Subject: Robot arm for our hire cells

Hello,

We build standard welding cells and hire them out to shops that weld brackets, frames and seat parts. We need a floor-standing six-axis arc welding robot arm, 1,500 a year. Our cabinet comes with it: six motor outputs at 200 V, 2,800 W together, and the stop circuit.

The arm carries 4 kg at the tool, with its centre of mass up to 50 mm ahead of the tool face and 50 mm off the last axis, and a 10 kg wire feeder near the elbow. It should reach 1,250 mm from the first axis to the wrist's centre and turn 150 degrees to each side. Speeds are 210 deg/s on the first three axes, 420 on the next two and 600 on the last. The torch should return to a point within 0.1 mm. Welding current is 350 A. The torch cable measures 45 mm over its coupling and must not catch on clamps.

Our floor plates have four M16 threads on a 300 mm square. Our torches have a 57 mm register, with four M5 screws and two 6 mm pins on a 67 mm circle.

Hirers are hard on these machines. There is spatter and grinding dust, and sooner or later someone swings the arm into the end of its travel at full speed. It must then work again the same day, without coming off its floor bolts. Changing the back-up battery must not lose its zero. Folded for the van it must fit 900 x 700 x 950 mm and weigh at most 190 kg. ISO 10218-1 applies.

We aim to pay 12,000 euros for the arm. We expect a maker with the usual suppliers: forges, foundries, moulders, gear cutters, sheet metal and machine shops, extruders, heat treaters, platers and electronics assemblers.

Regards,
Purchasing, hire cells

The designer's answer:

**What the cell asks of each axis**

The worst static case is the arm stretched level with torch and feeder on it. The payload's centre lies up to √(251² + 50²) = 256 mm from J5, so it asks 4 x 9.81 x 0.256 = 10 N m there, and 4 x 9.81 x 0.05 = 2 N m at J6. Rated torque below is motor torque x ratio x 0.75.

| Axis | Need, N m | Rated, N m | Motor at full speed |
|---|---|---|---|
| J1 | acceleration only | 214 (640 peak) | 4,180 rpm |
| J2 | about 500, estimated | 5.7 x 121 x 0.75 = 517 | 4,235 of 5,000 rpm |
| J3 | about 150, estimated | 236 | 4,235 of 5,000 rpm |
| J4 | 10, plus about 6 for wrist and forearm | 25 | 4,940 of 6,000 rpm |
| J5 | 10, plus the wrist's own 5 | 19.5 | 5,690 of 6,000 rpm |
| J6 | 2 | 6 | 5,030 of 6,000 rpm |

**Decisions**

1. **Reach without a parallel link.** The shoulder stands 160 mm out, the lower arm is 580 and the forearm 640, with the J4 line 200 above J3. Reach is 160 + 580 + √(640² + 200²) = 1,410 mm. The surplus keeps the elbow bent at 1,250, where a nearly straight arm would need very high axis speeds. A link driving the forearm from the shoulder would take about 10 kg of motor and reducer off the elbow, worth 55 N m at J2. But J3 turns 175 degrees here, from folded for the van to past straight, and a parallel link would then come within 2.5 degrees of its dead centres. So the J3 motor sits on its own axis.

2. **The torch cable goes through the arm.** An outside cable would have to loop round J4 and J6, and those loops are what catch on clamps. Instead J4 is hollow, the forearm's beam runs above the J4 line, and J6 is a ring. With the wrist straight, the cable runs nearly straight through a 54 mm liner, under the beam and through a 50 mm bore. The 45 mm coupling passes with 2.5 mm a side at the tightest place.

3. **Ordinary gearboxes beside the bores.** Precision reducers with a 50 mm bore would be the neat answer, but they cost more, and the price aim is tight. J4 and J6 each have a standard planetary gearbox beside the bore and a gear pair of our own, for 70.6:1 and 50.3:1. Play in that pair would reach the torch undivided, so each pinion is split. Springs turn its loose half against the wheel's far flanks: 4 x 111 N x 22.5 mm x 116/46 = 25 N m at J4, and 6 N m at J6. That equals the rated torque, so the hardened teeth need no grinding.

4. **Iron below J2, aluminium beyond it.** J2 has 17 N m to spare, and each kilogram at the elbow costs 5.7 N m. Three kilograms more would use the margin up, so the housings past J2 are cast in A356. The base and turret load no joint motor by their weight. The 190 kg limit leaves room for cast iron there, which is cheap and stiff.

5. **J1 turns round its own cables.** A hollow 33:1 cycloidal reducer, with built-in main bearings, is driven through a 94:26 gear pair. A tube of 49 mm bore carries the harness up its middle. Cables hung outside would have to follow 340 degrees of turning.

6. **A crash bends one cheap bar.** With about 65 kg m² about J1 at 3.67 rad/s, a full-speed crash brings ½ x 65 x 3.67² = 440 J. A stop cast on the turret would put that into iron. Instead a 15 mm mild steel bar hangs from the turret and meets a steel block in the base 1 degree past the range. The bar yields first. Two M8 screws under the turret's lid release it, with the robot still on its floor bolts. Urethane pads stop J2, J3 and J5. J4 needs a stop as well, since the wrist's wires loop round its shaft. A lug on the neck meets a steel block on the J4 ring, 3 degrees past the range. With an estimated 0.6 kg m² at 7.33 rad/s it brings ½ x 0.6 x 7.33² = 16 J. If the block's 13 mm urethane buffers give 5 mm, the force peaks near 2 x 16 / 5 = 6.4 kN. That tips the block with 6.4 x 14.5 = 93 N m, where two M6 screws at 12 kN each hold 24 x 13 = 312 N m. Against sliding their grip holds only about 24 x 0.15 = 3.6 kN, so a full-speed crash may shift the block a few tenths of a millimetre, until the screws bear. In shear they carry about 2 x 20 mm² x 700 MPa = 28 kN.

7. **A slim tip.** A J5 motor on top of its reducer would rise about 34 mm above the tip's cover, in the fixture's way. It sits in the forearm's root and drives a strain-wave reducer by a 9 mm toothed belt over 347.5 mm centres. Motor slots set the belt's tension. At the beam's lid opening, 28 N m on roughly 25,000 mm³ gives about 1 MPa, so casting and stiffness set the walls.

8. **Wires across the wrist.** J5 turns 270 degrees. J6's power and encoder wires cross it as two flat cables, coiled between a 66 mm drum and a 93 mm wall. A seal keeps spatter out. The J5 and J6 wires loop round the J4 shaft, outside the torch cable's liner.

9. **Power, welding current and zero.** The harness enters by a rear panel and reaches the elbow in a clamped conduit. The welding lead has its own 350 A terminal and saddle clamps. The cabinet feeds the encoders while it is on, so the battery pack is changed with the supply on and the emergency stop pressed, which sets the brakes and must cut the motors' power only, since the drivers feed the encoders. Notches and marks show the zero of every axis.

**Making 1,500 a year**

- Housings: sand cast, then milled. Dies for cored housings this large would not pay back. The shapes carry 1 to 1.5 degrees of draft on most walls and 3 mm on machined faces.
- Gears: 16MnCr5, turned, hobbed and case-hardened. Only bores, hubs, pilots, bearing seats and seal tracks are ground.
- Lids, panels and brackets: laser-cut sheet, kept flat where possible, so no press tools.
- Tip cap and J6 motor cover: injection moulded in flame-retardant ABS, since they lie near the arc. Steel sleeves take the screws' clamping.
- Lead boot: moulded rubber.
- Bought: motors with brakes and absolute encoders, reducers, bearings, seals, belt, connectors, clamps and buffers.

**Assembly and service**

1. Fit the stop block in the base. Build the J1 reducer, cable tube and gear into the turret, with its motor.
2. Set the turret on the base, screw it from below, and hang the stop bar from above.
3. Add the J2 drive, the lower arm with the J3 reducer in it, the elbow and the J3 motor.
4. Build forearm and wrist on the bench, with J6's flat cables coiled between them, tension the belt, then join them to the elbow and screw the stop block to the J4 ring.
5. Fit the J4 drive with its split pinion wound up and pinned. Draw the pin through a grease port.
6. Draw in and clamp the harness, fill with grease, close the lids and covers on a bead of liquid gasket and set the zeros.

J1 to J4 have grease inlets and outlets. J6 has one port.

**Check against the brief**

- Payload and feeder: to be tested at J2, which has only 3 % in hand on an estimated load. More than 3 kg too much at the elbow would have to come out of its castings. The other axes meet it by rated torque.
- Reach: met, 1,410 mm.
- Turning: met, 170 degrees each side.
- Speeds: met within the motors' limits. J5 is closest, at 95 %.
- Return within 0.1 mm: not shown. At J4 the gearbox's own 1 arcmin leaves 0.03 mm at the payload's centre. J1's gear pair isn't split, and its 0.12 mm of play leaves 0.12 / 58.75 / 33 x 1,410 = 0.09 mm at the wrist. Together they can pass 0.1 mm, so J1 needs a split pinion or closer teeth, and then a test.
- Torch cable: the coupling passes, with 50 mm at the narrowest. How the cable bends at the ends of J5's travel, and whether a clamp can catch it there, is to be tested.
- Supply: met, exactly 2,800 W.
- Welding current: to be tested. The terminal is rated at 350 A, but the lead's heating is not proven.
- Floor and torch patterns: met, with 18 mm holes on a 300 mm square, and a 57 mm register with four M5 threads and two 6 mm holes on a 67 mm circle.
- Crash recovery: to be tested at J1 to J5. I estimate 18 kN at most on the castings at J1, and 6.4 kN at J4. The pads' forces at J2, J3 and J5 have yet to be calculated, and if the castings cannot bear them, the pads must grow. J6 has no hard stop, but no end to strike and none of the arm's wires across it. Past its 410 degrees it would twist the torch cable further, which the controller must prevent.
- Spatter and dust: missed. J4, J5 and J6 have lip seals. The lids and covers close on a bead of liquid gasket, renewed whenever they are opened, which also fills the turret lid's grommet round J2's cables. But the elbow's cable openings and the conduit's mouth in the turret have no seals, and the model has none. They need them before release, because grinding dust conducts and the elbow's box holds 200 V connectors. Still to be worked out are seals for both mouths, where the conduit moves, for the ends of the conduit, which is slit, for the notch in the elbow's rear cover, and for the 4 mm between that cover's grommet and the turning liner. So are seals for the 4 mm between that cover and the J4 plate, for the notch where J6's wires enter its motor cover, for the 2 mm gap between base and turret, for the slot round the J1 bar, which lets dust from the drum into the turret, and for the 1 mm slits beside the base's bottom plate.
- Battery change: to be tested. The zero is kept only if your cabinet still feeds the encoders with the emergency stop pressed. Please confirm that it does.
- Folded size: met, about 800 x 560 x 840 mm including the lead's loops.
- Mass: met. It is specified at 157 kg with the lifting bracket. My piece-by-piece estimate is nearer 169, to be weighed, and any excess beyond J2 eats its margin.
- ISO 10218-1: to be assessed, with your stop circuit and a way to move the arm without drive power. All six motors have brakes.
- Price: not costed. The standard gearboxes, unground teeth, sand castings and flat sheet serve it.

Still open: With the elbow folded the wrist can meet the turret or arm, so the controller must bar those poses. Can yours? Replacing the J1 reducer means lifting the robot off the floor, so the crash test must show that it survives.

design.py (build123d, millimetres) builds the pieces and their assembly, and ends with product, the parts list, where each made piece names the folder of its shop programs. Its other words: bodies: what moves as one, the first standing still; joins: how the copies of a body hold; joints: a tree, each at 0 in the pose drawn; after: joints that move first; loose: taken away before the rest moves; couples: gears, screws, belts and cables; followers: pushed along until they touch; springs: their two ends; cables: drawn only; order: each copy with the way it comes from, and how far; show: about six seconds of the product at work; stands: false if it is held, hung or bolted down; mounted: what a wall, door or bench holds; comes_out: pulls right out; yearly: how many are made in a year; spec: the ratings, loads, sizes and flows of such a product; drives: what moves each axis; tools: tool points with their payload. Part 1 of 5:

FILE: design.py
import math
from collections import namedtuple
from functools import cache

from build123d import *


# ---------------------------------------------------------------- axes
SHOULDER_OUT, SHOULDER_HIGH = 160, 430
LOWER_ARM, ELBOW_OFFSET, FOREARM, WRIST_LONG = 580, 200, 640, 200
FOREARM_PITCH, FOREARM_ROLL = 5.5, 8.5

FLOOR = Location()
ARM = Pos(SHOULDER_OUT, 0, SHOULDER_HIGH)  # on J2; the arm lies along -x
ELBOW = ARM * Pos(-LOWER_ARM, 0, 0) * Rot(0, -FOREARM_PITCH, 0) * Pos(0, 0, ELBOW_OFFSET)  # on J4, above J3
FORE = ELBOW * Rot(FOREARM_ROLL, 0, 0)  # x along J4, z along J5
WRIST = FORE * Pos(FOREARM, 0, 0)  # the wrist point; J6 runs along -y

UP, DOWN = Location(), Rot(180, 0, 0)
NEAR, FAR = Rot(90, 0, 0), Rot(-90, 0, 0)
FRONT, REAR = Plane.YZ.location, Plane(origin=(0, 0, 0), x_dir=(0, 1, 0), z_dir=(-1, 0, 0)).location

# ---------------------------------------------------------------- shop sizes
STOCK, DRAFT, LONG_DRAFT = 3, 1.5, 1  # machining allowance of the castings, their draft, and that of a deep draw
LEAD = 0.5  # lead-in chamfer
RAMP, O_RING_RAMP = 20, 3  # the angle of a lead-in for rubber, and its length in an O-ring's bore
SNUG, SLIP, RUN, PRESS = 0.04, 0.1, 0.1, 0.03  # on the diameter: play in a bearing, at a pilot and where it runs, and interference
SHEET, PANEL_THICK = 2.5, 4
PITCH = {3: 0.5, 4: 0.7, 5: 0.8, 6: 1.0, 8: 1.25, 10: 1.5, 12: 1.75, 16: 2.0}
CLEARANCE = {3: 3.4, 4: 4.5, 5: 5.5, 6: 6.6, 8: 9, 10: 11, 16: 18}
COARSE = {4: 4.8, 5: 5.8}  # ISO 273 coarse, in a plate that is set
WASHER = {5: (5.3, 10, 1), 6: (6.4, 12, 1.6), 8: (8.4, 16, 1.6)}  # ISO 7089: bore, outside, thickness
COUNTERBORE = {3: 6.5, 4: 8.5, 5: 9.5, 6: 11, 8: 15, 10: 18, 16: 36}
HEAD = {3: 5.5, 4: 7, 5: 8.5, 6: 10, 8: 13, 10: 16}
KEY = {8: (3, 5.4), 12: (4, 7.8), 14: (5, 9.3), 16: (5, 10.3), 22: (6, 13.8)}  # DIN 6885: width, hub's keyway from the axis


# ---------------------------------------------------------------- sketches and features
def polar(radius, angle, centre=(0, 0)):
    return (centre[0] + radius * math.cos(math.radians(angle)), centre[1] + radius * math.sin(math.radians(angle)))


def evenly(count, first=0):
    return [first + 360 * k / count for k in range(count)]


def ring(frame, diameter, angles):
    """Places on a bolt circle."""
    return [frame * Pos(*polar(diameter / 2, a)) for a in angles]


def spots(frame, points):
    return [frame * Pos(u, v) for u, v in points]


def four(u, v, centre=(0, 0)):
    return [(centre[0] + a * u, centre[1] + b * v) for a, b in ((1, 1), (-1, 1), (-1, -1), (1, -1))]


def level(z):
    """A sketch plane seen from above: x, y."""
    return Pos(0, 0, z)


def side(y):
    """A sketch plane seen from -y: x, z."""
    return Pos(0, y, 0) * NEAR


def across(x):
    """A sketch plane seen from +x: y, z."""
    return Pos(x, 0, 0) * FRONT


def outline(corners, radius=0):
    """A face from corners (u, v) or (u, v, own radius)."""
    if sum(a[0] * b[1] - a[1] * b[0] for a, b in zip(corners, corners[1:] + corners[:1])) < 0:
        corners = corners[::-1]
    points, ends = [Vector(c[0], c[1]) for c in corners], []
    for k, p in enumerate(points):
        a, b = (points[k - 1] - p).normalized(), (points[(k + 1) % len(points)] - p).normalized()
        r, half = corners[k][2] if len(corners[k]) > 2 else radius, math.acos(a.dot(b)) / 2
        reach = r / math.tan(half)
        ends.append((p + a * reach, p + (a + b).normalized() * (r / math.sin(half) - r), p + b * reach))
    edges = []
    for k, (start, middle, end) in enumerate(ends):
        edges += [Edge.make_three_point_arc(start, middle, end)] if (end - start).length > 1e-6 else []
        edges.append(Edge.make_line(end, ends[(k + 1) % len(ends)][0]))
    return Face(Wire(edges))


def patch(u0, u1, v0, v1, radius=0):
    return outline([(u0, v0), (u1, v0), (u1, v1), (u0, v1)], radius)


def slot(long, wide):
    return patch(-long / 2, long / 2, -wide / 2, wide / 2, wide / 2 - 0.05)


def disc(radius, centre=(0, 0)):
    return Face(Wire.make_circle(radius, Plane((*centre, 0))))


def belted(circles):
    """A face inside a band laid anticlockwise round circles (u, v, radius); it passes inside a negative one."""
    normals = []
    for (u0, v0, r0), (u1, v1, r1) in zip(circles, circles[1:] + circles[:1]):
        normals.append(math.degrees(math.atan2(v1 - v0, u1 - u0) - math.acos((r0 - r1) / math.hypot(u1 - u0, v1 - v0))))
    edges = []
    for k, (u, v, r) in enumerate(circles):
        a, b, after = normals[k - 1], normals[k], circles[(k + 1) % len(circles)]
        sweep = (b - a) % 360 if r > 0 else -((a - b) % 360)
        edges.append(Edge.make_three_point_arc(*(polar(r, a + sweep * t, (u, v)) for t in (0, 0.5, 1))))
        edges.append(Edge.make_line(polar(r, b, (u, v)), polar(after[2], b, after)))
    return Face(Wire(edges))


def prism(face, plane, height, draft=0, edge=0):
    """An extrusion off a sketch plane, either way, with draft and a rounded far edge."""
    solid = Solid.extrude_taper(face, (0, 0, abs(height)), draft) if draft else Solid.extrude(face, (0, 0, abs(height)))
    if edge:
        solid = solid.fillet(edge, solid.faces().sort_by(Axis.Z)[-1].edges())
    return (solid if height > 0 else solid.mirror(Plane.XY)).moved(plane)


def parted(face, plane, above, below, edge=0):
    """An extrusion drafted both ways from the parting."""
    return prism(face, plane, above, DRAFT, edge).fuse(prism(face, plane, -below, DRAFT, edge))


def widening(face, plane, height, draft=DRAFT, edge=0):
    """An extrusion that has the face's size at the sketch plane, and grows from there to its root."""
    root = Face(face.outer_wire().offset_2d(abs(height) * math.tan(math.radians(draft))))
    return prism(root, plane * level(height), -height, draft, edge)


def under(solid, plane, edge=0):
    """What lies under a sloping face, with that face's edge rounded."""
    kept = solid.split(Plane(plane), Keep.BOTTOM)
    return kept.fillet(edge, kept.faces().filter_by(Plane(plane)).sort_by(Axis(plane))[-1].edges()) if edge else kept


def roofed(solid, plane, edge=0):
    """Its end is drafted both ways from a ridge along the plane's x."""
    near, far = (under(solid, plane * Rot(way * DRAFT, 0, 0), edge).split(Plane(plane * Rot(way * 90, 0, 0)), Keep.TOP) for way in (1, -1))
    return near.fuse(far)


def block(x0, x1, y0, y1, z0, z1):
    return Solid.make_box(x1 - x0, y1 - y0, z1 - z0).moved(Pos(x0, y0, z0))


def rod(plane, diameter, z0, z1):
    return Solid.make_cylinder(diameter / 2, abs(z1 - z0)).moved(plane * Pos(0, 0, min(z0, z1)))


def lathe_profile(outside, inside, chamfer=LEAD):
    """Corners (r, z) of a turned piece, from steps (diameter, from, to) outside and inside; (diameter, at) is the end of a cone. Square outer edges are chamfered."""
    points = [(d / 2, z) for d, *ends in outside for z in ends] + [(d / 2, z) for d, *ends in inside[::-1] for z in ends[::-1]]
    corners = []
    for k, p in enumerate(points):
        a, b = (Vector(*q) - Vector(*p) for q in (points[k - 1], points[(k + 1) % len(points)]))
        broken = chamfer and p[0] > 0 and a.cross(b).Z < 0 and abs(a.dot(b)) < 1e-6 and min(a.length, b.length) > 2.5 * chamfer
        corners += [tuple(Vector(*p) + way.normalized() * chamfer)[:2] for way in (a, b)] if broken else [p]
    return corners


def ramp(length):
    """What a lead-in for rubber takes off the diameter."""
    return round(2 * length * math.tan(math.radians(RAMP)), 2)


def turned(outside, inside=None, chamfer=LEAD):
    inside = inside or [(0, outside[0][1], outside[-1][-1])]
    return Solid.revolve(outline(lathe_profile(outside, inside, chamfer)).moved(NEAR), 360, Axis.Z)


def blend(rows, count):
    """Rows at even steps, on curves that pass through the given ones and never overshoot them."""
    steps = [b[0] - a[0] for a, b in zip(rows, rows[1:])]
    rates = [[(v - u) / h for u, v in zip(a, b)] for a, b, h in zip(rows, rows[1:], steps)]
    slopes = [rates[0], *([2 * p * q / (p + q) if p * q > 0 else 0 for p, q in zip(a, b)] for a, b in zip(rates, rates[1:])), rates[-1]]
    out = []
    for i in range(count):
        s = rows[0][0] + sum(steps) * i / (count - 1)
        k = min(sum(row[0] <= s for row in rows) - 1, len(steps) - 1)
        t, h = (s - rows[k][0]) / steps[k], steps[k]
        out.append([(1 + 2 * t) * (1 - t) ** 2 * a + t * (1 - t) ** 2 * h * p + t * t * (3 - 2 * t) * b + t * t * (t - 1) * h * q for a, b, p, q in zip(rows[k], rows[k + 1], slopes[k], slopes[k + 1])])
    return out


def flowing(rows, plane, parting=None, count=20):
    """A loft through rounded sections. A row: place, u0, u1, v0, v1, and the radii at (u0 v0), (u1 v0), (u1 v1), (u0 v1). The sides lean in from a parting at that v."""
    sections = []
    for s, u0, u1, v0, v1, *r in blend(rows, count):
        low, high = (0, 0) if parting is None else (math.tan(math.radians(DRAFT)) * abs(v - parting) for v in (v0, v1))
        widest = [[], []] if parting is None else [[(u1, parting)], [(u0, parting)]]
        corners = [(u0 + low, v0, r[0]), (u1 - low, v0, r[1]), *widest[0], (u1 - high, v1, r[2]), (u0 + high, v1, r[3]), *widest[1]]
        sections.append(outline(corners).outer_wire().moved(plane(s)))
    return Solid.make_loft(sections)


def cut(*tools):
    add(list(tools), mode=Mode.SUBTRACT)


def bore(plane, diameter, depth, clear=STOCK + 4, o_ring=False):
    """A bored seat below the plane, with its lead-in; clear: how far the tool comes from above."""
    r, (wide, long) = diameter / 2, (ramp(O_RING_RAMP) / 2, O_RING_RAMP) if o_ring else (LEAD, LEAD)
    cut(Solid.revolve(outline([(0, clear), (0, -depth), (r, -depth), (r, -long), (r + wide, 0), (r + wide, clear)]).moved(NEAR), 360, Axis.Z).moved(plane))


# A set of screws. Each place lies under a head, with z pointing out; grip is the length to the tapped piece.
Screws = namedtuple("Screws", "name body size length grip places standard", defaults=["ISO4762"])


def some(screws, first, count=2):
    return screws._replace(places=screws.places[first : first + count])


def drill(screws, frame, sink=0, sizes=CLEARANCE, washer=False):
    """Clearance holes, with a counterbore or spot face that is sink deep, for the head or its washer."""
    here = [frame.inverse() * p for p in screws.places]
    cut(*(rod(p, sizes[screws.size], 0, -screws.grip) for p in here))
    if sink:
        wide, low = (WASHER[screws.size][1] + 1, -WASHER[screws.size][2]) if washer else (COUNTERBORE[screws.size], 0)
        cut(*(rod(p, wide, low, sink) for p in here))


def thread_depth(screws):
    return screws.length - screws.grip + 1.6 * PITCH[screws.size]


def tapped(places, size, depth, clear=0):
    """Blind tapped holes: the thread, and the tap drill two pitches further."""
    tool = turned([(size - PITCH[size], -depth - 2 * PITCH[size], -depth), (size, -depth, clear)], chamfer=0)
    cut(*(tool.moved(p) for p in places))


def tap(screws, frame, through=0, clear=0):
    here = [frame.inverse() * p * Pos(0, 0, -screws.grip) for p in screws.places]
    if through:
        cut(*(rod(p, screws.size, clear, -through) for p in here))
    else:
        tapped(here, screws.size, thread_depth(screws), clear)


# Blind threads that stay empty, for options and the user's brackets. Each place lies on the face, with z pointing out.
Threads = namedtuple("Threads", "size depth places")


def spare(sets, frame):
    for size, depth, places in sets:
        tapped([frame.inverse() * at for at in places], size, depth, 2)


def tick(place, length, depth):
    """A zero mark: a groove that runs in from an edge, which lies at the place, along -x."""
    cut(prism(patch(-length, 4, -1.6, 1.6, 1.55), place, -depth))


def port(place, length):
    """A grease port: an M8 thread, and its tap drill on into the room."""
    cut(turned([(8 - PITCH[8], -length, -8), (8, -8, 0)], chamfer=0).moved(place))


def reamed(places, frame, diameter, depth):
    """Blind H7 holes below the places, with the drill's run-out under them."""
    tool = turned([(diameter - 0.2, -depth - 1, -depth), (diameter, -depth, 0)], chamfer=0)
    cut(*(tool.moved(frame.inverse() * p) for p in places))


def keyway(shaft, z0, z1, play=0):
    width, top = KEY[shaft]
    return block(0, top, -(width + play) / 2, (width + play) / 2, z0, z1)


Gear = namedtuple("Gear", "module teeth backlash", defaults=[0.06])
SETTING = 0.6  # play on the diameter at the pilots of the J4 and J6 drives; each swings on a dowel until its tightest tooth runs free


def tip_diameter(gear):
    return gear.module * (gear.teeth + 2)


def centres(a, b):
    return a.module * (a.teeth + b.teeth) / 2


def tooth_gaps(gear, z0, z1):
    """What the hob takes: involute gaps of 20 degrees, with a tooth on +x."""
    pitch = gear.module * gear.teeth / 2
    base, root, over = pitch * math.cos(math.radians(20)), pitch - 1.25 * gear.module, pitch + 1.1 * gear.module
    involute = lambda r: math.tan(math.acos(min(base / r, 1))) - math.acos(min(base / r, 1))
    half = lambda r: math.degrees((math.pi * gear.module / 2 + gear.backlash) / (2 * pitch) + involute(r) - involute(pitch))
    edges, gaps = [], evenly(gear.teeth, 180 / gear.teeth)
    for a in gaps:
        flank = lambda way, radii: Edge.make_three_point_arc(*(polar(r, a + way * half(r)) for r in radii))
        edges += [flank(-1, (over, pitch, root)), Edge.make_line(polar(root, a - half(root)), polar(root, a + half(root))), flank(1, (root, pitch, over))]
        edges.append(Edge.make_line(polar(over, a + half(over)), polar(over, a + 360 / gear.teeth - half(over))))
    return prism(Face(Wire.make_circle(over + 2), [Wire(edges)]), level(z0), z1 - z0)


# ---------------------------------------------------------------- castings, as they leave the sand
# Base
DRUM_R, DRUM_WALL, BASE_HIGH = 158, 9, 143
FOOT_SQUARE, FOOT_HIGH = 300, 24
PANEL_X, BOX_HALF, BOX_LOW, BOX_HIGH, BOX_LID_Z = -268, 124, 7, 126, 165
DECK_LOW, DECK_HIGH, BATTERY_FLOOR = 28, 48, 140  # the reducer's deck and the battery bay
BATTERY_BAY = patch(-250, -197, -85, 88, 7)
FOOT = [(60, -130, 0), (92, -128, 30), (124, -184, 12), (162, -188, 16), (188, -162, 16), (184, -124, 12), (128, -92, 30), (130, -60, 0)]
GUSSET = [(-14, BOX_LOW), (58, BOX_LOW), (57, 24), (-2, 60), (-14, 60)]
PLUG_SEAT, PLUG_WALL = Pos(DRUM_R - 3, 0, 131) * Rot(0, -DRAFT, 0) * FRONT, 12  # where the J1 stop is screwed on
BOTTOM_THICK, BOTTOM_POSTS = 2, [*(polar(139, a) for a in (35, 105, -105, -35)), (-175, 107), (-175, -107)]
HARNESS_SEATS = [Pos(*at, DECK_LOW + 4) * DOWN * Rot(0, 0, 90) for at in ((-112, 66), (-140, 0), (-112, -66))]  # under the deck
J1_MARK = 152  # degrees from the front
BASE_INDEX = Rot(0, 0, J1_MARK) * Pos(186, 0, BASE_HIGH + 3) * Rot(0, 0, -90)


@cache
def base_shell():
    sole, below = level(BOX_LOW), BOX_LOW + STOCK
    with BuildPart() as p:
        add(prism(disc(DRUM_R + 2), sole, BASE_HIGH + STOCK - BOX_LOW, DRAFT))
        add(prism(disc(DRUM_R + 5), sole, FOOT_HIGH + 4 - BOX_LOW, DRAFT, 2))
        add(prism(disc(DRUM_R + 1), sole, -below, DRAFT))
        for turn in evenly(4):
            add(prism(outline(FOOT), Rot(0, 0, turn) * sole, FOOT_HIGH + 2 - BOX_LOW, 2, 2))
            add(prism(outline(FOOT), Rot(0, 0, turn) * sole, -below, 2))
            for root, way in (((84, -124), -58), ((124, -84), -32)):
                rib = Rot(0, 0, turn) * Pos(*root) * Rot(0, 0, way)
                add(prism(outline(GUSSET), rib * side(8), 16) & prism(patch(-15, 59, -5.5, 5.5), rib * sole, 57, DRAFT))
        flank = [(PANEL_X - STOCK - 3, BOX_HALF + 1, 10), (-102, BOX_HALF + 1, 55), (-78, 138.5, 8), (-60, 100, 8)]  # it blends into the drum
        add(prism(outline(flank + [(x, -y, r) for x, y, r in flank[::-1]]), sole, BOX_HIGH - BOX_LOW, DRAFT, 5))
        add(prism(patch(PANEL_X - STOCK - 2.5, -205, -BOX_HALF + 2, BOX_HALF - 2, 8), level(20), 120, DRAFT, 3))
        add(prism(patch(PANEL_X - STOCK - 1, -181, -108, 108, 8), level(100), BOX_LID_Z + STOCK - 100, DRAFT))
        add(prism(patch(150, 168, -13, 13, 3), sole, 15, DRAFT, 2))
        add(prism(patch(-17, 17, -8, 8, 3), BASE_INDEX * level(-24), 24, DRAFT))
        cut(prism(outline([(-24, -11), (24, -11), (26, 20), (-26, 20)]), PLUG_SEAT, 12))
    return p.part


@cache
def base_room():
    """The gear room above the deck, and the cable room under it and in the connector box."""
    inner = DRUM_R - DRUM_WALL
    with BuildPart() as p:
        add(prism(patch(PANEL_X + 14, -80, -BOX_HALF + 8, BOX_HALF - 8, 12), level(-20), BOX_HIGH + 11, DRAFT, 5))
        cut(rod(FLOOR, 2 * DRUM_R - 2, DECK_LOW + 4, BASE_HIGH))
        add(prism(disc(inner - 1), level(-20), DECK_LOW + 24, DRAFT, 4))
        cut(prism(disc(82), level(DECK_LOW + 6), -6 - STOCK, 10))
        add(prism(patch(20, 100, -11, 11), Rot(0, 0, 135) * level(DECK_LOW - 8), 12))  # the welding lead's groove
        cut(*(rod(at, 22, 0, DECK_LOW) for at in spots(level(BOX_LOW), BOTTOM_POSTS)))
        add(prism(BATTERY_BAY, level(BATTERY_FLOOR + STOCK), 55))
        add(prism(patch(PANEL_X + 17, -213, -98, 98, 8), level(110), BATTERY_FLOOR - 120))
        add(rod(level(0) * Pos(-224, -72), 24, 100, 150))
        add(prism(patch(-101, 101, 24, 116, 8), across(PANEL_X - 24), 45))
        add(prism(disc(inner - 2), level(BASE_HIGH + 23), DECK_HIGH - 4 - BASE_HIGH - 23, 1, 5))
        cut(prism(disc(86), level(DECK_HIGH - 6), 6 + STOCK, 10))
        cut(*(prism(patch(-29, 29, -9, 9, 8), at * level(-8), -7) for at in HARNESS_SEATS))
        cut(prism(patch(-30, 30, -38, 16), PLUG_SEAT * level(-PLUG_WALL), PLUG_WALL))
        add(rod(FLOOR, 60, 0, 70))
    return p.part


# Turret, parted at y = 0; a core forms its underside, and another its lid's seat
SKIRT_R, SKIRT_LOW, SKIRT_HIGH, SKIRT_RIDGE, TURRET_TOP = 178, 151, 172, 175, 282  # the skirt's top falls from its ridge to that height at the pin's hole
TURRET_SIDE, BOOT_FACE, ARM_SEAM, J2_MOTOR_FACE = -180, -78, -62, 5
TURRET_BOX = [(-182, BOOT_FACE, 4), (-120, BOOT_FACE, 4), (-98, -120, 10), (-70, -132, 0), (70, -132, 0), (84, -60, 0), (86, 0, 0), (84, 62, 30), (34, 100, 60), (-48, 122, 80), (-112, 104, 60), (-164, 86, 10),
              (-193, 40, 90), (-194.5, 0, 0), (-193, -36, 90)]
SIDE_BOX = [(-80, 176), (82, 176), (146, 229), (146, 258), (84, 300), (-24, 300), (-50, 279.5), (-80, 279.5)]
SIDE_WINDOW = [(-62, 194), (74, 194), (116, 231), (116, 251), (72, 281), (-12, 281), (-36, 269), (-62, 265)]
SIDE_ROOM = [(-71, 186), (78, 186), (137, 233), (136, 253), (80, 291), (-20, 291), (-48, 272), (-69, 272)]
TURRET_ROOM = [(-175, -69.5), (-115, -69.5), (-93, -113), (62, -113), (75, -58), (75, 59), (31, 93), (-48, 113), (-110, 96), (-159, 80), (-186, 38), (-186, -34)]
LID_OPENING = [(-152, -61), (44, -61), (44, 50), (12, 76), (-52, 90), (-120, 72), (-152, 50)]
BRACKET_BOLTS = [(-74, -93), (-74, 103)]
UPRIGHT = [  # z, x0, x1, y0, y1, radii
    (164, 28, 169, -71, 84, 20, 16, 50, 20), (235, 43, 189, -66, 76, 16, 12, 36, 20), (290, 54, 206, -60, 76, 14, 10, 30, 5), (335, 61, 225, -59, 82, 12, 8, 18, 3),
    (370, 66, 241, -59, 88, 10, 6, 3, 3), (400, 68, 249, -59, 88, 8, 6, 3, 3), (430, 70, 250.5, -59, 88, 8, 6, 3, 3)]
UPRIGHT_ROOM = [(178, 41, 163, -62, 73, 14, 10, 42, 14), (235, 53, 179, -58, 66, 10, 6, 30, 14), (300, 65, 199, -52, 45, 8, 6, 8, 8), (328, 70, 211, -50, 29, 6, 6, 6, 8)]
# A trough for the J2 motor leaves a web in each wall: the trough from the side, then its floor and the webs' edges from the front
TROUGH = [(63, 250, 2), (79, 370, 60), (83, 450, 2), (238, 450, 2), (237, 400, 60), (228, 362, 30), (180, 250, 2)]
TROUGH_FLOOR, FRONT_WEB, REAR_WEB = [(80, 262, 0), (57, 297, 0), (3, 372, 0)], [(80, 262, 0), (57, 297, 0), (60, 354, 4), (10, 378, 30), (3, 420, 0)], [(92, 358, 0), (16, 412, 30), (3, 429, 0)]
UPRIGHT_R, TURRET_WALL = 92, 10
CONDUIT_MOUTH = side(-148) * Pos(108, 284) * Rot(0, 0, 52) * Rot(0, 90, 0)
J1_BOSS_R, J1_BOSS_LOW, J1_CEILING, J1_FLOOR = 114.5, 88, 134, 153
J1_BAR_X, J1_BAR_THICK, J1_BAR_SEAT, J1_CHEEK_LOW = -124.5, 15, 195, 129  # the stop bar hangs through a slot behind the J1 motor
TURRET_INDEX = ARM * Pos(0, -53, UPRIGHT_R + 7)
TURRET_SADDLE, MOTOR_SADDLE = side(-132) * Pos(82, 251) * Rot(0, 0, -38), Pos(-1, -51, 200)  # seats of the clamps for the conduit and the motors' cables


def beyond(edge, x0, x1):
    """All that lies on the +y side of an edge of the upright, between two x."""
    return prism(outline([*edge, (edge[-1][0], 440), (100, 440), (100, edge[0][1])]), across(x0), x1 - x0)


@cache
def turret_upright():
    with BuildPart() as p:
        add(flowing(UPRIGHT, level, 0, 16))
        cut(widening(outline(TROUGH), side(0), -110) & beyond(TROUGH_FLOOR, 0, 300))
        cut(beyond(FRONT_WEB, 150, 300))
        cut(beyond(REAR_WEB, 0, 150))
    return p.part


@cache
def turret_shell():
    hub, face, deck = ARM * side(0), side(TURRET_SIDE - STOCK), level(SKIRT_HIGH - 6)
    with BuildPart() as p:
        add(roofed(prism(disc(SKIRT_R), level(SKIRT_LOW), 40), level(SKIRT_RIDGE), 5))
        add(roofed(prism(outline(TURRET_BOX), level(TURRET_TOP), -110), level(SKIRT_HIGH + 10) * DOWN))
        add(prism(outline(TURRET_BOX), deck, 24) & rod(FLOOR, 2 * SKIRT_R - 16, SKIRT_LOW, TURRET_TOP))
        add(widening(outline(SIDE_BOX, 5), face, -133, LONG_DRAFT))
        add(widening(patch(-76, 78, 166, 190, 1), face, -133, LONG_DRAFT) & rod(FLOOR, 2 * SKIRT_R - 16, SKIRT_LOW, TURRET_TOP))
        add(widening(patch(-70, 56, 155, 243, 5), side(164), 104, edge=5))
        add(widening(patch(-33, 29, 230, 279.5, 3), side(159), 70, edge=3))
        add(widening(patch(-96, -50, 230, 295, 8), side(126), 46, edge=6))  # under the lifting bracket
        cut(widening(patch(-200, 52, -66, 130, 3), level(TURRET_TOP), 30))  # the lid's seat
        cut(widening(patch(-166, -138, 216, 262, 12), side(BOOT_FACE + 14), 16).cut(turret_room()))  # the boot's window, down to the core
        add(turret_upright())
        add(widening(outline([(120, 232), (164, 232), (146, 276), (120, 276)], 4), side(-120), -70, edge=2))  # the arm's forward stop
        add(parted(disc(UPRIGHT_R + 0.5), hub, -ARM_SEAM - 1 + STOCK, J2_MOTOR_FACE + STOCK))
        add(parted(patch(-42, 42, 60, UPRIGHT_R + 2 + STOCK, 4), hub, 56, 4))
        add(prism(patch(-17.5, 17.5, 80, UPRIGHT_R + 8 + STOCK, 3), hub, 60, DRAFT))  # the index plate's seat
        for x in (-35, 36):
            add(prism(belted([(x, 94, 11.5), (x * 0.9, 70, 18)]), hub, 58, DRAFT, 2))
        add(prism(disc(DRUM_R - 2), level(SKIRT_LOW), BASE_HIGH + 2 - SKIRT_LOW, DRAFT))
        cut(prism(disc(148), level(BASE_HIGH), 20, 3, 4))
        add(prism(patch(-134, -60, -60, 60, 16), deck, BASE_HIGH - SKIRT_HIGH + 6, DRAFT))
        add(prism(belted([(-106, 46, 16), (-106, -46, 16), (-50, -80, 16), (-50, 80, 16)]), deck, J1_CHEEK_LOW - SKIRT_HIGH + 6, DRAFT))  # it ties the stop bar's seat to the boss
        add(prism(disc(J1_BOSS_R), deck, J1_BOSS_LOW - STOCK - SKIRT_HIGH + 6, LONG_DRAFT))
    return p.part


@cache
def turret_room():
    """The room under the lid, with the upright's hollow and the back of the side box. Its core is drawn along z."""
    ceiling, step = TURRET_TOP - TURRET_WALL, SKIRT_HIGH + 18
    with BuildPart() as p:
        add(prism(outline(TURRET_ROOM, 8), level(J1_FLOOR), ceiling - J1_FLOOR, LONG_DRAFT))
        cut(turned([(500, 150, step)], [(207, 150), (208, SKIRT_HIGH + 1), (321, SKIRT_HIGH + 1), (322, step)], 0))
        cut(prism(patch(-200, -111, -90, 63, 8), level(150), step - 150, DRAFT))
        cut(prism(patch(J1_BAR_X - 9, J1_BAR_X + 9, -57, 57, 4), level(step), J1_BAR_SEAT + STOCK - step, DRAFT))
        add(widening(patch(-119, -24, -44, 44, 12.5), level(J1_FLOOR), 50))
        add(prism(outline(LID_OPENING, 10), level(ceiling), 60, DRAFT))
        add(prism(outline(SIDE_ROOM, 6), side(-60), 70) & prism(patch(-100, 160, -119, -75), level(180), 120, DRAFT))
        add(flowing(UPRIGHT_ROOM, level, count=8))
        add(prism(patch(-62, 48, 60, 156, 10), level(177), 57, DRAFT))
        add(prism(patch(-25, 21, 60, 151, 6), level(230), 36, DRAFT))  # it hollows the block on the far box
        cut(*(prism(disc(11.5, at), level(ceiling + 5), -21, DRAFT) for at in BRACKET_BOLTS))
        cut(widening(patch(-29, 29, -7, 7, 4), MOTOR_SADDLE, J1_FLOOR - 201))
    return p.part


@cache
def turret_side_room():
    """The side box, with its window and the conduit's mouth. Its core is drawn along y."""
    with BuildPart() as p:
        add(prism(outline(SIDE_ROOM, 6), side(-114), 52, LONG_DRAFT))
        add(prism(outline(SIDE_WINDOW, 8), side(-166), 36, DRAFT))
        add(rod(CONDUIT_MOUTH, 40, -22, 26))
        cut(widening(patch(-70, 56, -9, 9, 1), TURRET_SADDLE, -20))
    return p.part


@cache
def turret_gear_room():
    """J1's gear room, and the slot in which the stop bar has room to bend."""
    ends = [(J1_BAR_SEAT + 5, -134.5, -115.5, 28), (J1_CHEEK_LOW - 1, -136.5, -114, 47.5)]
    return [turned([(185, J1_BOSS_LOW - 2 * STOCK), (183, J1_CEILING), (59, J1_CEILING), (58, J1_FLOOR + 8)], chamfer=0),
            Solid.make_loft([patch(x0, x1, -y, y, 4).outer_wire().moved(level(z)) for z, x0, x1, y in ends], ruled=True)]


def hub_rooms(axis, wide, floor, narrow, seat):
    """A reducer's recess with the hole for its input, and the motor's recess; each runs on into its core's print."""
    return [widening(disc(wide / 2), axis * level(floor), 53).fuse(prism(disc(20.5), axis * level(floor), seat - floor, DRAFT)), widening(disc(narrow / 2), axis * level(seat), -37)]


def turret_hub_rooms():
    return hub_rooms(ARM * side(0), 167, 31, 98, 7)


# Lower arm, parted at y = -ARM_PARTING
ARM_PARTING, ARM_COVER_FACE, J2_HUB_R, J3_HUB_R, J3_SHOULDER = 100, -176, 90, 72, -86
ARM_BEAM = [  # x, z0, z1, -y at the back, -y at the front, radii
    (-572, -54, 54, 70, 104, 5, 5, 3, 3), (-530, -74, 56, 70, 126, 6, 6, 10, 10), (-490, -91, 48, 75, 155, 7, 7, 12, 12), (-450, -102, 39, 85, 176, 7, 7, 12, 13),
    (-410, -105, 34, 90, 179, 7, 7, 12, 14), (-300, -105, 35, 90, 179, 7, 7, 12, 14), (-190, -105, 39, 90, 179, 7, 7, 12, 15), (-140, -104, 51, 82, 179, 7, 7, 12, 20),
    (-100, -100, 63, 72, 171, 6, 6, 12, 26), (-60, -91, 67, 68, 149, 5, 5, 12, 22), (-20, -68, 62, 68, 122, 5, 5, 9, 10), (22, -52, 56, 68, 104, 5, 5, 3, 3)]
ARM_CHANNEL = [(23, -50, 0), (23, 52, 0), (-14, 46, 60), (-132, 2, 12), (-150, -2, 0), (-425, -2, 0), (-442, 18, 10), (-520, 42, 0), (-600, 42, 0), (-600, -44, 0), (-540, -60, 40),
               (-472, -82, 14), (-440, -70, 0), (-140, -70, 0), (-100, -68, 60)]
GREASE_HOLE = (39, 3)
J3_STOP_HOLES, STOP_SHOULDER = [polar(68, a, (-LOWER_ARM, 0)) for a in (225, 247.5)], -10  # the stop bears on a shoulder at this x from J3
ARM_SADDLE, EARTH_SEAT = side(-110) * Pos(-162, -36) * Rot(0, 0, 118), side(-104.5) * Pos(-225, -24)  # seats of the conduit's clamp and the earth wire
ARM_PADS = [(-159, -104, 52, 1), (-172, -110, -108, -1), (-474, -86, 51, 1)]  # x, y, z of each seat, and whether it faces up


def grease_pad():
    return prism(belted([(*GREASE_HOLE, 15), (6, GREASE_HOLE[1], 15)]), side(-ARM_PARTING), 5, 20)


def arm_section(x):
    return Plane((x, 0, 0), x_dir=(0, 0, 1), z_dir=(1, 0, 0)).location


@cache
def arm_shell():
    part, inner = side(-ARM_PARTING), ARM_SEAM + STOCK
    with BuildPart() as p:
        add(flowing(ARM_BEAM, arm_section, ARM_PARTING, 26))
        add(prism(belted([(0, 0, J2_HUB_R), (-78, -8, 76)]), part, -30, DRAFT, 4))
        add(prism(disc(J2_HUB_R - 0.5), side(-90), -90 - inner, DRAFT))
        add(grease_pad())
        j3 = (-LOWER_ARM, 0)
        add(prism(disc(J3_HUB_R, j3), part, -ARM_PARTING - inner, DRAFT))
        add(prism(belted([*((*at, 12) for at in J3_STOP_HOLES), (-LOWER_ARM, 0, 20)]), part, -ARM_PARTING - inner, DRAFT))
        add(prism(patch(STOP_SHOULDER - STOCK - LOWER_ARM, 5 - LOWER_ARM, -84, -50, 4), part, -ARM_PARTING - inner, DRAFT))
        add(prism(patch(-540, -519, -86, -56, 3), part, -26, DRAFT, 2))
        for x, y, z, way in ARM_PADS:
            add(prism(patch(x - 20, x + 20, *sorted((z + way * STOCK, z - way * 24)), 3), part, -y + 19 - ARM_PARTING, 3))
            add(prism(patch(x - 20, x + 20, *sorted((z + way * STOCK, z - way * 24)), 3), part, max(-y - 19 - ARM_PARTING, -ARM_PARTING + 68), 3))
    return p.part


@cache
def arm_room():
    """The box section's hollow and the conduit's channel under the cover."""
    wall = 8
    rows = [(x, z0 + wall + 1, z1 - wall - 1, ARM_PARTING - 1, front - wall - STOCK, 6, 6, 8, r3 - 4) for x, z0, z1, _, front, *_, r3 in ARM_BEAM[3:9]]
    with BuildPart() as p:
        add(flowing(rows, arm_section, count=12))
        add(prism(outline(ARM_CHANNEL), side(-ARM_PARTING - 1), 100))
        cut(grease_pad(), prism(patch(-33, 33, -10, 10, 6), ARM_SADDLE, -12), prism(disc(8), EARTH_SEAT * level(STOCK), -9))
        add(rod(side(-85), 133, 0, -50))
    return p.part


# Elbow housing, parted at y = 0; a core forms each end of its barrel
J3_AT, J3_MOTOR_FACE, J3_PLATE_R = (0, -ELBOW_OFFSET), 7, 76
ELBOW_R, ELBOW_REAR, ELBOW_FRONT, ELBOW_SIDE, LOBE_END = 105, 80, 177, -150, 166
J4_WHEEL, J4_PINION = Gear(1.5, 116, 0.075), Gear(1.5, 46, 0.075)
J4_DRIVE = polar(centres(J4_WHEEL, J4_PINION), -35)
J4_EARS = [polar(57, a, J4_DRIVE) for a in (90, -45, -124)]
ELBOW_LOBE = [(-4, -100, 28), (*J4_DRIVE, 55), (125, 1, -20), (90, 1, 14.5), (0, 0, 20)]
ELBOW_EAR = [(*J4_EARS[1], 9), (J4_DRIVE[0], J4_DRIVE[1] - 34, 20)]
ELBOW_WEB = [(77, -202), (122, -159), (138, -139), (77, -139)]
ELBOW_PLATE = [(0, -180, 0), (20, -268, 0), (128, -170, 30), (174, -124, 8), (174, -70, 0), (84, -70, 0), (84, -106, 0), (-72, -106, 8), (-70, -180, 0)]
ELBOW_BOX = [(40, 97, 8), (162, 97, 10), (162, -113, 10), (136, -113, 8), (40, -56, 10)]
ELBOW_WINDOW = [(70, 76), (143, 76), (143, -84), (70, -36)]
ELBOW_BOX_BACK = Pos(ELBOW_REAR, -106) * Rot(0, 0, DRAFT) * FAR  # the side box's wall beside the rear cover
REAR_GROMMET = (-72, 43)
ELBOW_MOUTH = side(-128) * Pos(90, -85) * Rot(0, 0, -120) * Rot(0, 90, 0)


def j4_plate_outline(grow=0):
    face = disc(52 + grow, J4_DRIVE).fuse(*(disc(8 + grow, at) for at in J4_EARS)).clean().faces()[0]
    return face.fillet_2d(6, [v for v in face.vertices() if abs(math.dist((v.X, v.Y), J4_DRIVE) - 52 - grow) < 0.01 and any(math.dist((v.X, v.Y), at) < 9 + grow for at in J4_EARS)])


@cache
def elbow_shell():
    part = side(0)
    with BuildPart() as p:
        add(rod(across(0), 2 * ELBOW_R, ELBOW_REAR, ELBOW_FRONT + STOCK))
        for circles, end, edge in ((ELBOW_LOBE, LOBE_END + 3, 5), (ELBOW_EAR, ELBOW_REAR + 23, 3)):
            add(under(prism(belted(circles), across(ELBOW_REAR), 100), Pos(end, 0) * Rot(0, 0, DRAFT) * FRONT, edge))
        add(prism(j4_plate_outline(0.5), across(ELBOW_REAR), -STOCK, DRAFT))
        add(parted(outline(ELBOW_PLATE), part, -ARM_SEAM - 3, J3_MOTOR_FACE - 2))
        add(parted(disc(J3_PLATE_R + 1, J3_AT), part, -ARM_SEAM - 1 + STOCK, J3_MOTOR_FACE - 3))
        add(parted(patch(-68, 68, -268, -132, 14), part, 16, J3_MOTOR_FACE + STOCK))
        add(parted(patch(-75, -50, -132, -103, 4), part, 60, 38, 2))  # the wire feeder's seats
        add(prism(patch(-92, -60, -230, -197, 4), part, 48, DRAFT, 2))
        add(prism(patch(-34, 5, -296, -260, 6), part, 60, DRAFT, 2))
        add(prism(patch(ELBOW_REAR + 1, 165.5, -138, 100.5, 10), part, 108, DRAFT, 3))
        add(under(prism(outline(ELBOW_BOX), side(-103), -ELBOW_SIDE - 103 + STOCK, DRAFT), ELBOW_BOX_BACK))
        add(prism(patch(98, 152, 60, 106, 10), part, 138, 1, 5))
        add(parted(patch(115, 157, 80, 113, 4), part, 46, 28))
        add(prism(patch(150, 179, -44, 6, 7), part, 119, DRAFT, 2))
    return p.part


@cache
def elbow_rear_room():
    """The room for the wires' loop, and the J4 drive's bore. Its core is drawn along x, like the gear room's."""
    rear = across(ELBOW_REAR - 2 * STOCK)
    with BuildPart() as p:
        add(prism(disc(88.5), rear, 41, LONG_DRAFT))
        cut(widening(disc(46.5, J4_DRIVE), rear * level(-1), 44, LONG_DRAFT), widening(disc(53), across(113), 5))
        add(prism(disc(18.5, REAR_GROMMET), rear, 38, LONG_DRAFT))
        add(prism(disc(46.5), across(110), 24, LONG_DRAFT))
        add(prism(disc(37.5, J4_DRIVE), rear, 79, LONG_DRAFT))
    return p.part


def elbow_gear_room():
    return prism(disc(88.5), across(ELBOW_FRONT + 2 * STOCK), J4_WALL - ELBOW_FRONT - STOCK, LONG_DRAFT)


@cache
def elbow_side_room():
    """The side box, with its window, the conduit's mouth and the way to the wires' loop. Its core is drawn along y."""
    with BuildPart() as p:
        add(prism(outline([(50, 87), (153, 87), (153, -102), (138, -102), (50, -50)], 8), side(-112), 27, LONG_DRAFT))
        add(widening(outline(ELBOW_WINDOW, 8), side(ELBOW_SIDE), -12, LONG_DRAFT))
        add(prism(outline(ELBOW_WINDOW, 8), side(ELBOW_SIDE), 22, DRAFT))
        add(prism(patch(87.5, 110.5, -30.5, 40.5, 8), side(-112), -36, LONG_DRAFT))
        add(rod(ELBOW_MOUTH, 36, -34, 30))
    return p.part


def elbow_pocket():
    """It lightens the corner under the barrel; its core's stem leaves by the window's corner."""
    pocket = prism(patch(101, 156, -130, -50, 8), side(-100), -84, DRAFT, 5).cut(rod(across(0), 2 * ELBOW_R - 10, 90, 170))
    return [pocket, prism(patch(124, 147, -91, -67, 6), side(-100), 68, LONG_DRAFT)]


def elbow_hub_rooms():
    """J3's recesses, and the pocket in the web beside them."""
    return [*hub_rooms(side(0) * Pos(*J3_AT), 131, 33, 78, 9), widening(outline(ELBOW_WEB, 6), side(-46), -66)]


# J4 neck, parted at the back of its flange
NECK_R, NECK_FROM, NECK_FLANGE, ROOT_X = 68, 190, 220, 234
J4_BEARING_FRONT, ROOT_RELIEF = 173, 0.3  # the flange alone bears on the forearm, and the spigot's end stands clear
J4_LUG = [(60, -20), (80, -10, 8), (104, -10, 3), (104, 10, 3), (80, 10, 8), (60, 20)]  # it meets the J4 stop


@cache
def neck_shell():
    part = across(NECK_FLANGE)
    with BuildPart() as p:
        add(prism(outline([(-69, -66, 24), (69, -66, 24), (71, 72, 12), (-71, 72, 12)]), part, ROOT_X + 4 + STOCK - NECK_FLANGE, DRAFT))
        add(prism(disc(NECK_R - 3), part, NECK_FROM - STOCK - NECK_FLANGE, DRAFT))
        add(prism(patch(-68.5, 68.5, -38, 32, 3), part, NECK_FROM - STOCK - NECK_FLANGE, DRAFT))  # flat cheeks between the root's screws
        add(prism(outline(J4_LUG), part, NECK_FROM + 6 - NECK_FLANGE, DRAFT))  # its end stays as cast, and passes 3 clear of the heads of the J4 ring's screws
        add(prism(patch(-42, 42, 30, NECK_R + STOCK + 1, 5), part, NECK_FROM - STOCK - NECK_FLANGE, DRAFT))
        add(prism(disc(59), part, J4_BEARING_FRONT - 6 - STOCK - NECK_FLANGE, DRAFT))
    return p.part


@cache
def neck_room():
    with BuildPart() as p:
        add(rod(across(0), 54, 145, 260))
        add(rod(across(0), 74, 145, 226))
        add(prism(patch(195, 216, -22, 22, 6), level(20), 70))
    return p.part


# Forearm, parted at z = FORE_PARTING
FORE_PARTING, FORE_TOP, TIP_R, TIP_LOW, CAP_FROM, CAP_SEAT = 104, 135, 52, 72, 574, 112
FORE_BEAM = [  # x, y0, y1, z0, z1, radii
    (228, -73, 73, -68, 138, 30, 30, 5, 5), (290, -73, 73, -68, 138, 40, 40, 5, 5), (330, -64, 73, -50, 138, 36, 36, 5, 6), (365, -53, 72, 10, 138, 20, 20, 5, 8), (400, -45, 63, 56, 138, 12, 12, 7, 22),
    (450, -42, 58, 75, 138, 9, 9, 7, 25), (520, -44, 55, 75, 138, 8, 8, 7, 26), (575, -48, 50, 75, 138, 7, 7, 9, 14), (628, -49, 49, 75, 138, 6, 6, 9, 10)]
NEAR_CHEEK = [(246, -80, 0), (276, -18, 60), (306, 32, 50), (450, 76, 60), (470, 76, 0), (470, -100, 0), (246, -100, 0)]
FAR_CHEEK = [(262, -80, 0), (330, -42, 50), (356, 46, 30), (450, 76, 60), (470, 76, 0), (470, -100, 0), (262, -100, 0)]
J5_PAD_AT, J5_PAD = Pos(FOREARM - 82, 0, TIP_LOW) * DOWN, (20, 18)  # the wrist arm's flanks meet it 3 degrees past each end of J5's range
BEAM_BOSS, BEAM_PLUGS = 92, (474, 19)  # the seat of the J6 leads' connector


@cache
def forearm_shell():
    tip = disc(TIP_R + 1, (FOREARM, 0))
    with BuildPart() as p:
        add(flowing(FORE_BEAM, across, FORE_PARTING, 22))
        cut(Solid.make_loft([outline([(u, v - 6 * (u > 400), r) for u, v, r in cheek]).outer_wire().moved(side(y)) for cheek, y in ((NEAR_CHEEK, -80), (FAR_CHEEK, 80))], ruled=True))
        add(parted(tip, level(FORE_PARTING), CAP_SEAT + STOCK - FORE_PARTING, FORE_PARTING - TIP_LOW + STOCK))
        add([prism(patch(FOREARM - 20, FOREARM + 20, *across_it, 3), level(FORE_PARTING), TIP_LOW + 2 - FORE_PARTING, DRAFT) for across_it in ((-58.5, -40), (40, 56))])
        add(prism(disc(13), J5_PAD_AT * level(-8), 8 + STOCK, DRAFT))
    return p.part


@cache
def forearm_room():
    """The motor's room and the belt's tunnel; the torch cable's way between the cheeks."""
    rows = [(256, -62, 62, 40, 128, 8, 8, 4, 4), (300, -61, 62, 41, 128, 8, 8, 4, 4), (335, -53, 57, 47, 128, 10, 10, 4, 4), (370, -43, 55, 62, 128, 10, 10, 4, 8), (410, -36, 53, 76, 128, 6, 6, 4, 16),
            (460, -34, 50, 83, 128, 5, 5, 4, 18), (530, -36, 46, 83, 128, 5, 5, 4, 18), (570, -28, 28, 83, 130, 5, 5, 4, 6), (610, -26, 26, 83, 130, 5, 5, 4, 4)]
    with BuildPart() as p:
        add(flowing(rows, across, count=16))
        cut(*(block(250, 340, *sorted((35 * way, 70 * way)), 98, 113) for way in (1, -1)))
        add(prism(patch(251, 339, -51, 51, 7), level(113), 45))
        add(prism(patch(-48, 48, 40.5, 62, 8), across(243), 20))
        add(prism(patch(438, 510, 0, 38, 8), level(110), 48))
        add(prism(belted([(FOREARM, 0, 38), (FOREARM - 46, 0, 22)]), level(83), 70))
        add(rod(level(0) * Pos(FOREARM, 0), 57, 50, 90))
        cut(*(prism(boss, level(BEAM_BOSS), -12) for boss in (patch(544, 590, -16, 16, 4), patch(-14, 14, -8, 8, 4).moved(Pos(*BEAM_PLUGS)))))
        add([prism(patch(FOREARM - back, FOREARM - 20, -8, 8, 4), level(low), 90 - low) for back, low in ((48.5, TIP_LOW + 4), (39.5, 60))])  # the J6 ribbons' way, under the reducer's flange and inside the seal
        add(rod(across(0), 66, 205, 270))
        add(prism(outline([(-61, -56, 34), (61, -56, 34), (50, 33, 22), (-46, 33, 22)]), across(256), 130))
        cut(*(rod(across(0) * Pos(y, -52), 20, 250, 257) for y in (54, -54)))
    return p.part


# Wrist arm and gear case
WRIST_HALF, WRIST_LOW, WRIST_TOP, WRIST_PARTING, CASE_PAD = 42, 36, 71, 64, 58
CASE_REAR, CASE_FRONT, CASE_R, CASE_PARTING = -142, -192, 58, -160
J6_WHEEL, J6_PINION = Gear(1, 88), Gear(1, 56)
J6_DRIVE = (-centres(J6_WHEEL, J6_PINION), 0)
J6_PLATE = (J6_DRIVE[0] - 36, J6_DRIVE[0] + 32, -39, 39)
POCKET_BOSS = 54  # the seat of the ribbons' connector
# J6's two ribbons cross J5 as a clock spring, on edge between a drum on the forearm and the wrist arm's wall. Each end leaves by a slot that passes its plug and takes a split bush
COIL_DRUM_D, COIL_ROOM_D, COIL_FLOOR, COIL_TOP = 66, 93, 52, 65
RIBBON_WIDE, RIBBON_THICK, RIBBON_SLOT, BUSH_LONG = 11, 0.5, (18, 6.5), 6
DRUM_SLOT, FLOOR_SLOT = Pos(-36.4, 0, COIL_TOP) * Rot(0, 0, 90), Pos(0, -42.7, COIL_FLOOR - BUSH_LONG)

@cache
def wrist_shell():
    plan = belted([(0, 0, TIP_R), (-WRIST_HALF - 60, -84, -60), (-WRIST_HALF + 6, CASE_FRONT + 8, 6), (WRIST_HALF - 6, CASE_FRONT + 8, 6), (WRIST_HALF + 60, -84, -60)])
    with BuildPart() as p:
        add(prism(plan, level(WRIST_PARTING), WRIST_TOP - 1 - WRIST_PARTING, DRAFT, 4))
        add(prism(plan, level(WRIST_PARTING), WRIST_LOW - WRIST_PARTING, DRAFT, 3))
        cut(prism(outline([(CASE_REAR - 2, 30), (CASE_REAR - 3, CASE_PAD - STOCK), (-210, CASE_PAD - STOCK), (-210, 30)]), across(-60), 120))
        add(prism(disc(TIP_R - 0.5), level(WRIST_PARTING), WRIST_TOP + STOCK - WRIST_PARTING, DRAFT))
        cut(prism(outline([(-30, -126), (30, -126), (30, -62), (-30, -62)], 8), level(WRIST_LOW), 27, 3, 3))  # the leads' pocket
        cut(prism(patch(-28, 13, -80, -34, 5), level(WRIST_LOW), COIL_FLOOR - BUSH_LONG - WRIST_LOW, 3))
        cut(prism(patch(-50, -20, -125, -100, 2), level(WRIST_LOW), 17, 3))
        add([prism(boss, level(WRIST_PARTING), POCKET_BOSS - WRIST_PARTING, 3) for boss in (patch(-33, 19, -76, -56, 2), patch(-18, -4, -106, -70, 3))])
    return p.part


@cache
def case_shell():
    part = side(CASE_PARTING)
    with BuildPart() as p:
        add(parted(disc(CASE_R + 1), part, CASE_PARTING - CASE_FRONT + STOCK, CASE_REAR - CASE_PARTING + STOCK))
        cut(*(prism(patch(51, 90, -24, 24, 12), side(CASE_REAR + STOCK) * Rot(0, 0, turn), CASE_REAR + STOCK - CASE_PARTING, 22) for turn in (30, -40, -90)))  # scallops in its back
        add(prism(belted([(*J6_DRIVE, 38), (-10, 0, 40)]), part, CASE_PARTING - CASE_FRONT - 1, DRAFT, 6))
        add(parted(patch(J6_PLATE[0] - 2, -20, J6_PLATE[2] - 2, J6_PLATE[3] + 2, 12), part, 5, CASE_REAR - CASE_PARTING + STOCK))
        add(parted(patch(-WRIST_HALF, WRIST_HALF, 20, CASE_PAD + STOCK + 1, 2), part, CASE_PARTING - CASE_FRONT - 2, CASE_REAR - CASE_PARTING + STOCK))
    return p.part


# ---------------------------------------------------------------- drives: catalogue sizes of their class but for the J2, J3 and J4 motors
Servo = namedtuple("Servo", "frame stator brake encoder flange pilot spigot circle bolt shaft reach collar")
J1_SERVO = Servo(80, 78, 30, 20, 8, 70, 3, 90, 6, 16, 32, 17)
J2_SERVO = Servo(130, 84, 54, 12, 12, 110, 5, 145, 8, 22, 50, 8)
J3_SERVO = J2_SERVO._replace(stator=72)
J4_SERVO = Servo(60, 52, 26, 26, 6, 50, 3, 70, 4, 14, 30, 3)
J5_SERVO = Servo(60, 33, 18, 12, 6, 50, 3, 70, 4, 8, 16, 5)
J6_SERVO = Servo(40, 42, 26, 18, 5, 30, 2.5, 46, 3, 8, 22, 2.5)
Cycloid = namedtuple("Cycloid", "nose carrier body flange low high length bore o_ring")
J1_CYCLOID = Cycloid(150, 160, 190, 222, 22, 44, 64, 66, 183)
J2_CYCLOID = Cycloid(105, 116, 140, 168, 18, 38, 62, 37, 134)
J3_CYCLOID = Cycloid(85, 90, 108, 133, 18, 36, 52, 37, 103)
Planetary = namedtuple("Planetary", "servo flange thick body length collar shaft reach")
J4_PLANETARY = Planetary(J4_SERVO, 78, 12, 60, 45, 47, 16, 62)
J6_PLANETARY = Planetary(J6_SERVO, 54, 10, 42, 33, 36, 12, 49)
# The gears of J4 and J6 follow their gearboxes, so any play of theirs would reach the torch undivided.
# Each pinion is 0.02 tight on its shaft, with a fitted key: warmed to 150 C, and drawn home by its end screw, it grips with 60 N m (J4) and 29 N m (J6), twice its peak.
# It is a scissor gear. A loose half on its hub is sprung against the wheel's far flanks with the drive's rated torque, and follows the runout of the hardened teeth:
# 4 x 111 N x 22.5 mm x 116/46 = 25 N m at J4, and 2 x 111 N x 17.5 mm x 88/56 = 6 N m at J6.
# The halves are wound up and pinned to go into mesh, and the pin is drawn through the grease port in front of them
Scissor = namedtuple("Scissor", "gear wheel shaft long hub springs radius pin")
J4_SCISSOR = Scissor(J4_PINION, J4_WHEEL, J4_PLANETARY.shaft, 16, 25, 4, 22.5, 20.5)
J6_SCISSOR = Scissor(J6_PINION, J6_WHEEL, J6_PLANETARY.shaft, 14, 20, 2, 17.5, 20)
SHAFT_GRIP, SCISSOR_THICK, SCISSOR_PLAY, SCISSOR_PIN = 0.02, 6, 0.3, 4
SPRING_WIRE, SPRING_D, SPRING_COILS, SPRING_FREE, SPRING_FITTED = 1.4, 7, 6, 17, 14
SPRING_POCKET = (16, 11, 3.6)
J1_WHEEL, J1_PINION = Gear(1.25, 94), Gear(1.25, 26)
J1_RATIO, ARM_RATIO, J4_RATIO, J5_RATIO, J6_RATIO = 33, 121, 28, 50, 32  # of the bought reducers
BELT_PITCH, BELT_WIDE, BELT_CENTRES, PULLEY_TEETH = 5, 9, 347.5, (16, 26)  # HTD 5M
SEAT, NOSE = 4, 7  # depth of a carrier's pilot, and length of its nose


def spread(scissor):
    """The angle between the halves when each lies on a flank."""
    return math.degrees((scissor.gear.backlash + scissor.wheel.backlash) / (scissor.gear.module * scissor.gear.teeth / 2))


def travel(scissor):
    """How far the loose half can turn: back onto the wheel's near flanks, and, if no tooth stops it, on until its springs are free."""
    return [-round(spread(scissor), 2), round(math.degrees((SPRING_FREE - SPRING_FITTED) / scissor.radius), 1)]


def hub_from(scissor):
    return scissor.long - SCISSOR_THICK - SCISSOR_PLAY


def loose_half(scissor):
    """Its place on the pinion."""
    return level(hub_from(scissor) + SCISSOR_PLAY / 2) * Rot(0, 0, spread(scissor))


def spring_seats(scissor):
    """The middle of each spring, on the pinion; it lies along y."""
    return [Rot(0, 0, a) * Pos(scissor.radius, 0, hub_from(scissor)) for a in evenly(scissor.springs)]


def pin_place(scissor):
    return Pos(*polar(scissor.pin, 180 / scissor.springs))


J1_BEARING, J1_BEARING_LOW, J1_FLOAT = (70, 90, 10), 131, 0.3  # 6814; its outer ring floats, since the reducer locates the gear
J1_SEAL, J4_FRONT_SEAL, J4_REAR_SEAL, J5_SEAL, J6_FRONT_SEAL, J6_REAR_SEAL = (55, 70, 8), (115, 130, 8), (85, 100, 9), (85, 95, 5), (85, 95, 5), (60, 72, 8)  # shaft, bore, width
J1_UNIT = level(DECK_HIGH - SEAT)
J1_MOTOR = Pos(-centres(J1_WHEEL, J1_PINION), 0, J1_FLOOR - STOCK) * DOWN
J1_ROTOR = J1_MOTOR * Rot(0, 0, 180 / J1_PINION.teeth)
J1_PINION_AT = J1_ROTOR * level(J1_SERVO.collar)
J1_WHEEL_AT = J1_UNIT * level(J1_CYCLOID.length + 10) * Rot(0, 0, 180)
J2_UNIT = ARM * side(ARM_SEAM + J2_CYCLOID.high)
J2_MOTOR = ARM * side(J2_MOTOR_FACE) * Rot(0, 0, 180)
J3_UNIT = ARM * Pos(-LOWER_ARM, 0, 0) * side(ARM_SEAM + J3_CYCLOID.high)
J3_MOTOR = ELBOW * side(J3_MOTOR_FACE) * Pos(*J3_AT) * Rot(0, 0, 90)
J4_PLATE_THICK, J4_RING_THICK, J4_BEARING = 8, 11, (80, 165, 22)
J4_MOTOR = ELBOW * across(ELBOW_REAR - J4_PLATE_THICK) * Pos(*J4_DRIVE)
J4_UNIT = J4_MOTOR * level(J4_PLATE_THICK + 3)
J4_OUTPUT = J4_UNIT * Rot(0, 0, 145 + 180 / J4_PINION.teeth - spread(J4_SCISSOR) / 2)
J4_PINION_AT = J4_OUTPUT * level(J4_PLANETARY.collar)
J4_BEARING_AT = ELBOW * across(J4_BEARING_FRONT - J4_BEARING[2])
J4_WHEEL_AT = ELBOW * across(132) * Rot(0, 0, -35)
J4_RING_AT = ELBOW * across(ELBOW_FRONT)
J4_WALL = 126  # front of the wall between the gear room and the wires' loop
J4_TRACK = 110  # the neck's diameter under the wear sleeve
J5_SEAT, J5_FLANGE, J5_LEDGE, J5_PLATE_THICK = 80, 9, 110, 4
J5_UNIT = WRIST * level(J5_SEAT)
J5_PLATE_AT = WRIST * Pos(-BELT_CENTRES, 0, J5_LEDGE)
J5_MOTOR = J5_PLATE_AT * Rot(0, 0, -90)
PULLEYS_AT = [J5_MOTOR * level(J5_SERVO.collar), WRIST * level(J5_LEDGE + J5_SERVO.collar)]
PULLEY_HIGH, PULLEY_RIM, PULLEY_KEY_PLAY = 12, 1.5, 0.04  # the keyways are 3 D10; an end screw clamps each pulley to its shoulder
J6_PLATE_THICK, J6_RING_THICK, J6_BEARING = 24, 8, (80, 96, 8)
J6_SPIGOT, J6_NIP = 3, 0.2  # the ring's spigot centres its seal in the bearing's bore; the ring stands clear of the case, by more than the bearing's width can fall short, and so clamps it
J6_MOTOR = WRIST * side(CASE_REAR + J6_PLATE_THICK) * Pos(*J6_DRIVE)
J6_UNIT = J6_MOTOR * level(6)
J6_OUTPUT = J6_UNIT * Rot(0, 0, 180 / J6_PINION.teeth - spread(J6_SCISSOR) / 2)
J6_PINION_AT = J6_OUTPUT * level(J6_PLANETARY.collar)
J4_SCISSOR_AT, J6_SCISSOR_AT = J4_PINION_AT * loose_half(J4_SCISSOR), J6_PINION_AT * loose_half(J6_SCISSOR)
SPRINGS_AT = [at * seat * Pos(0, -SPRING_FITTED / 2) * FAR for at, scissor in ((J4_PINION_AT, J4_SCISSOR), (J6_PINION_AT, J6_SCISSOR)) for seat in spring_seats(scissor)]
J6_WHEEL_AT = WRIST * side(-161) * Rot(0, 0, 180)
J6_RING_AT = WRIST * side(CASE_FRONT)
J6_BEARING_AT = J6_RING_AT * level(-J6_SPIGOT - J6_BEARING[2])
MOTOR_COVER_AT = J6_MOTOR * Pos(-2, 0) * DOWN
FLANGE_FACE, TOOL_CIRCLE, TORCH_BORE = WRIST_LONG + CASE_FRONT + 1, 67, 50

# ---------------------------------------------------------------- covers and fittings
FEET, FLOOR_BOLT = spots(level(FOOT_HIGH), four(FOOT_SQUARE / 2, FOOT_SQUARE / 2)), 16  # the bolts belong to the floor plate or pallet
PANEL_FACE = PANEL_X - PANEL_THICK
PANEL_AT = across(PANEL_FACE)
SOCKETS_AT = [Pos(PANEL_FACE, y, 72) * REAR for y in (-34, -86)]
PORT_AT, TERMINAL_AT = (Pos(PANEL_FACE, 75, z) * REAR for z in (101, 52))
GAS_IN, SPARE_PORT, GAS_OUT = Pos(PANEL_FACE, 9, 72) * REAR, Pos(PANEL_FACE, 9, 41) * REAR, side(TURRET_SIDE - SHEET) * Pos(-45, 255)
J1_DRAIN = polar(51, 45)  # at the reducer's foot; a hose leads from there to the panel's lower port
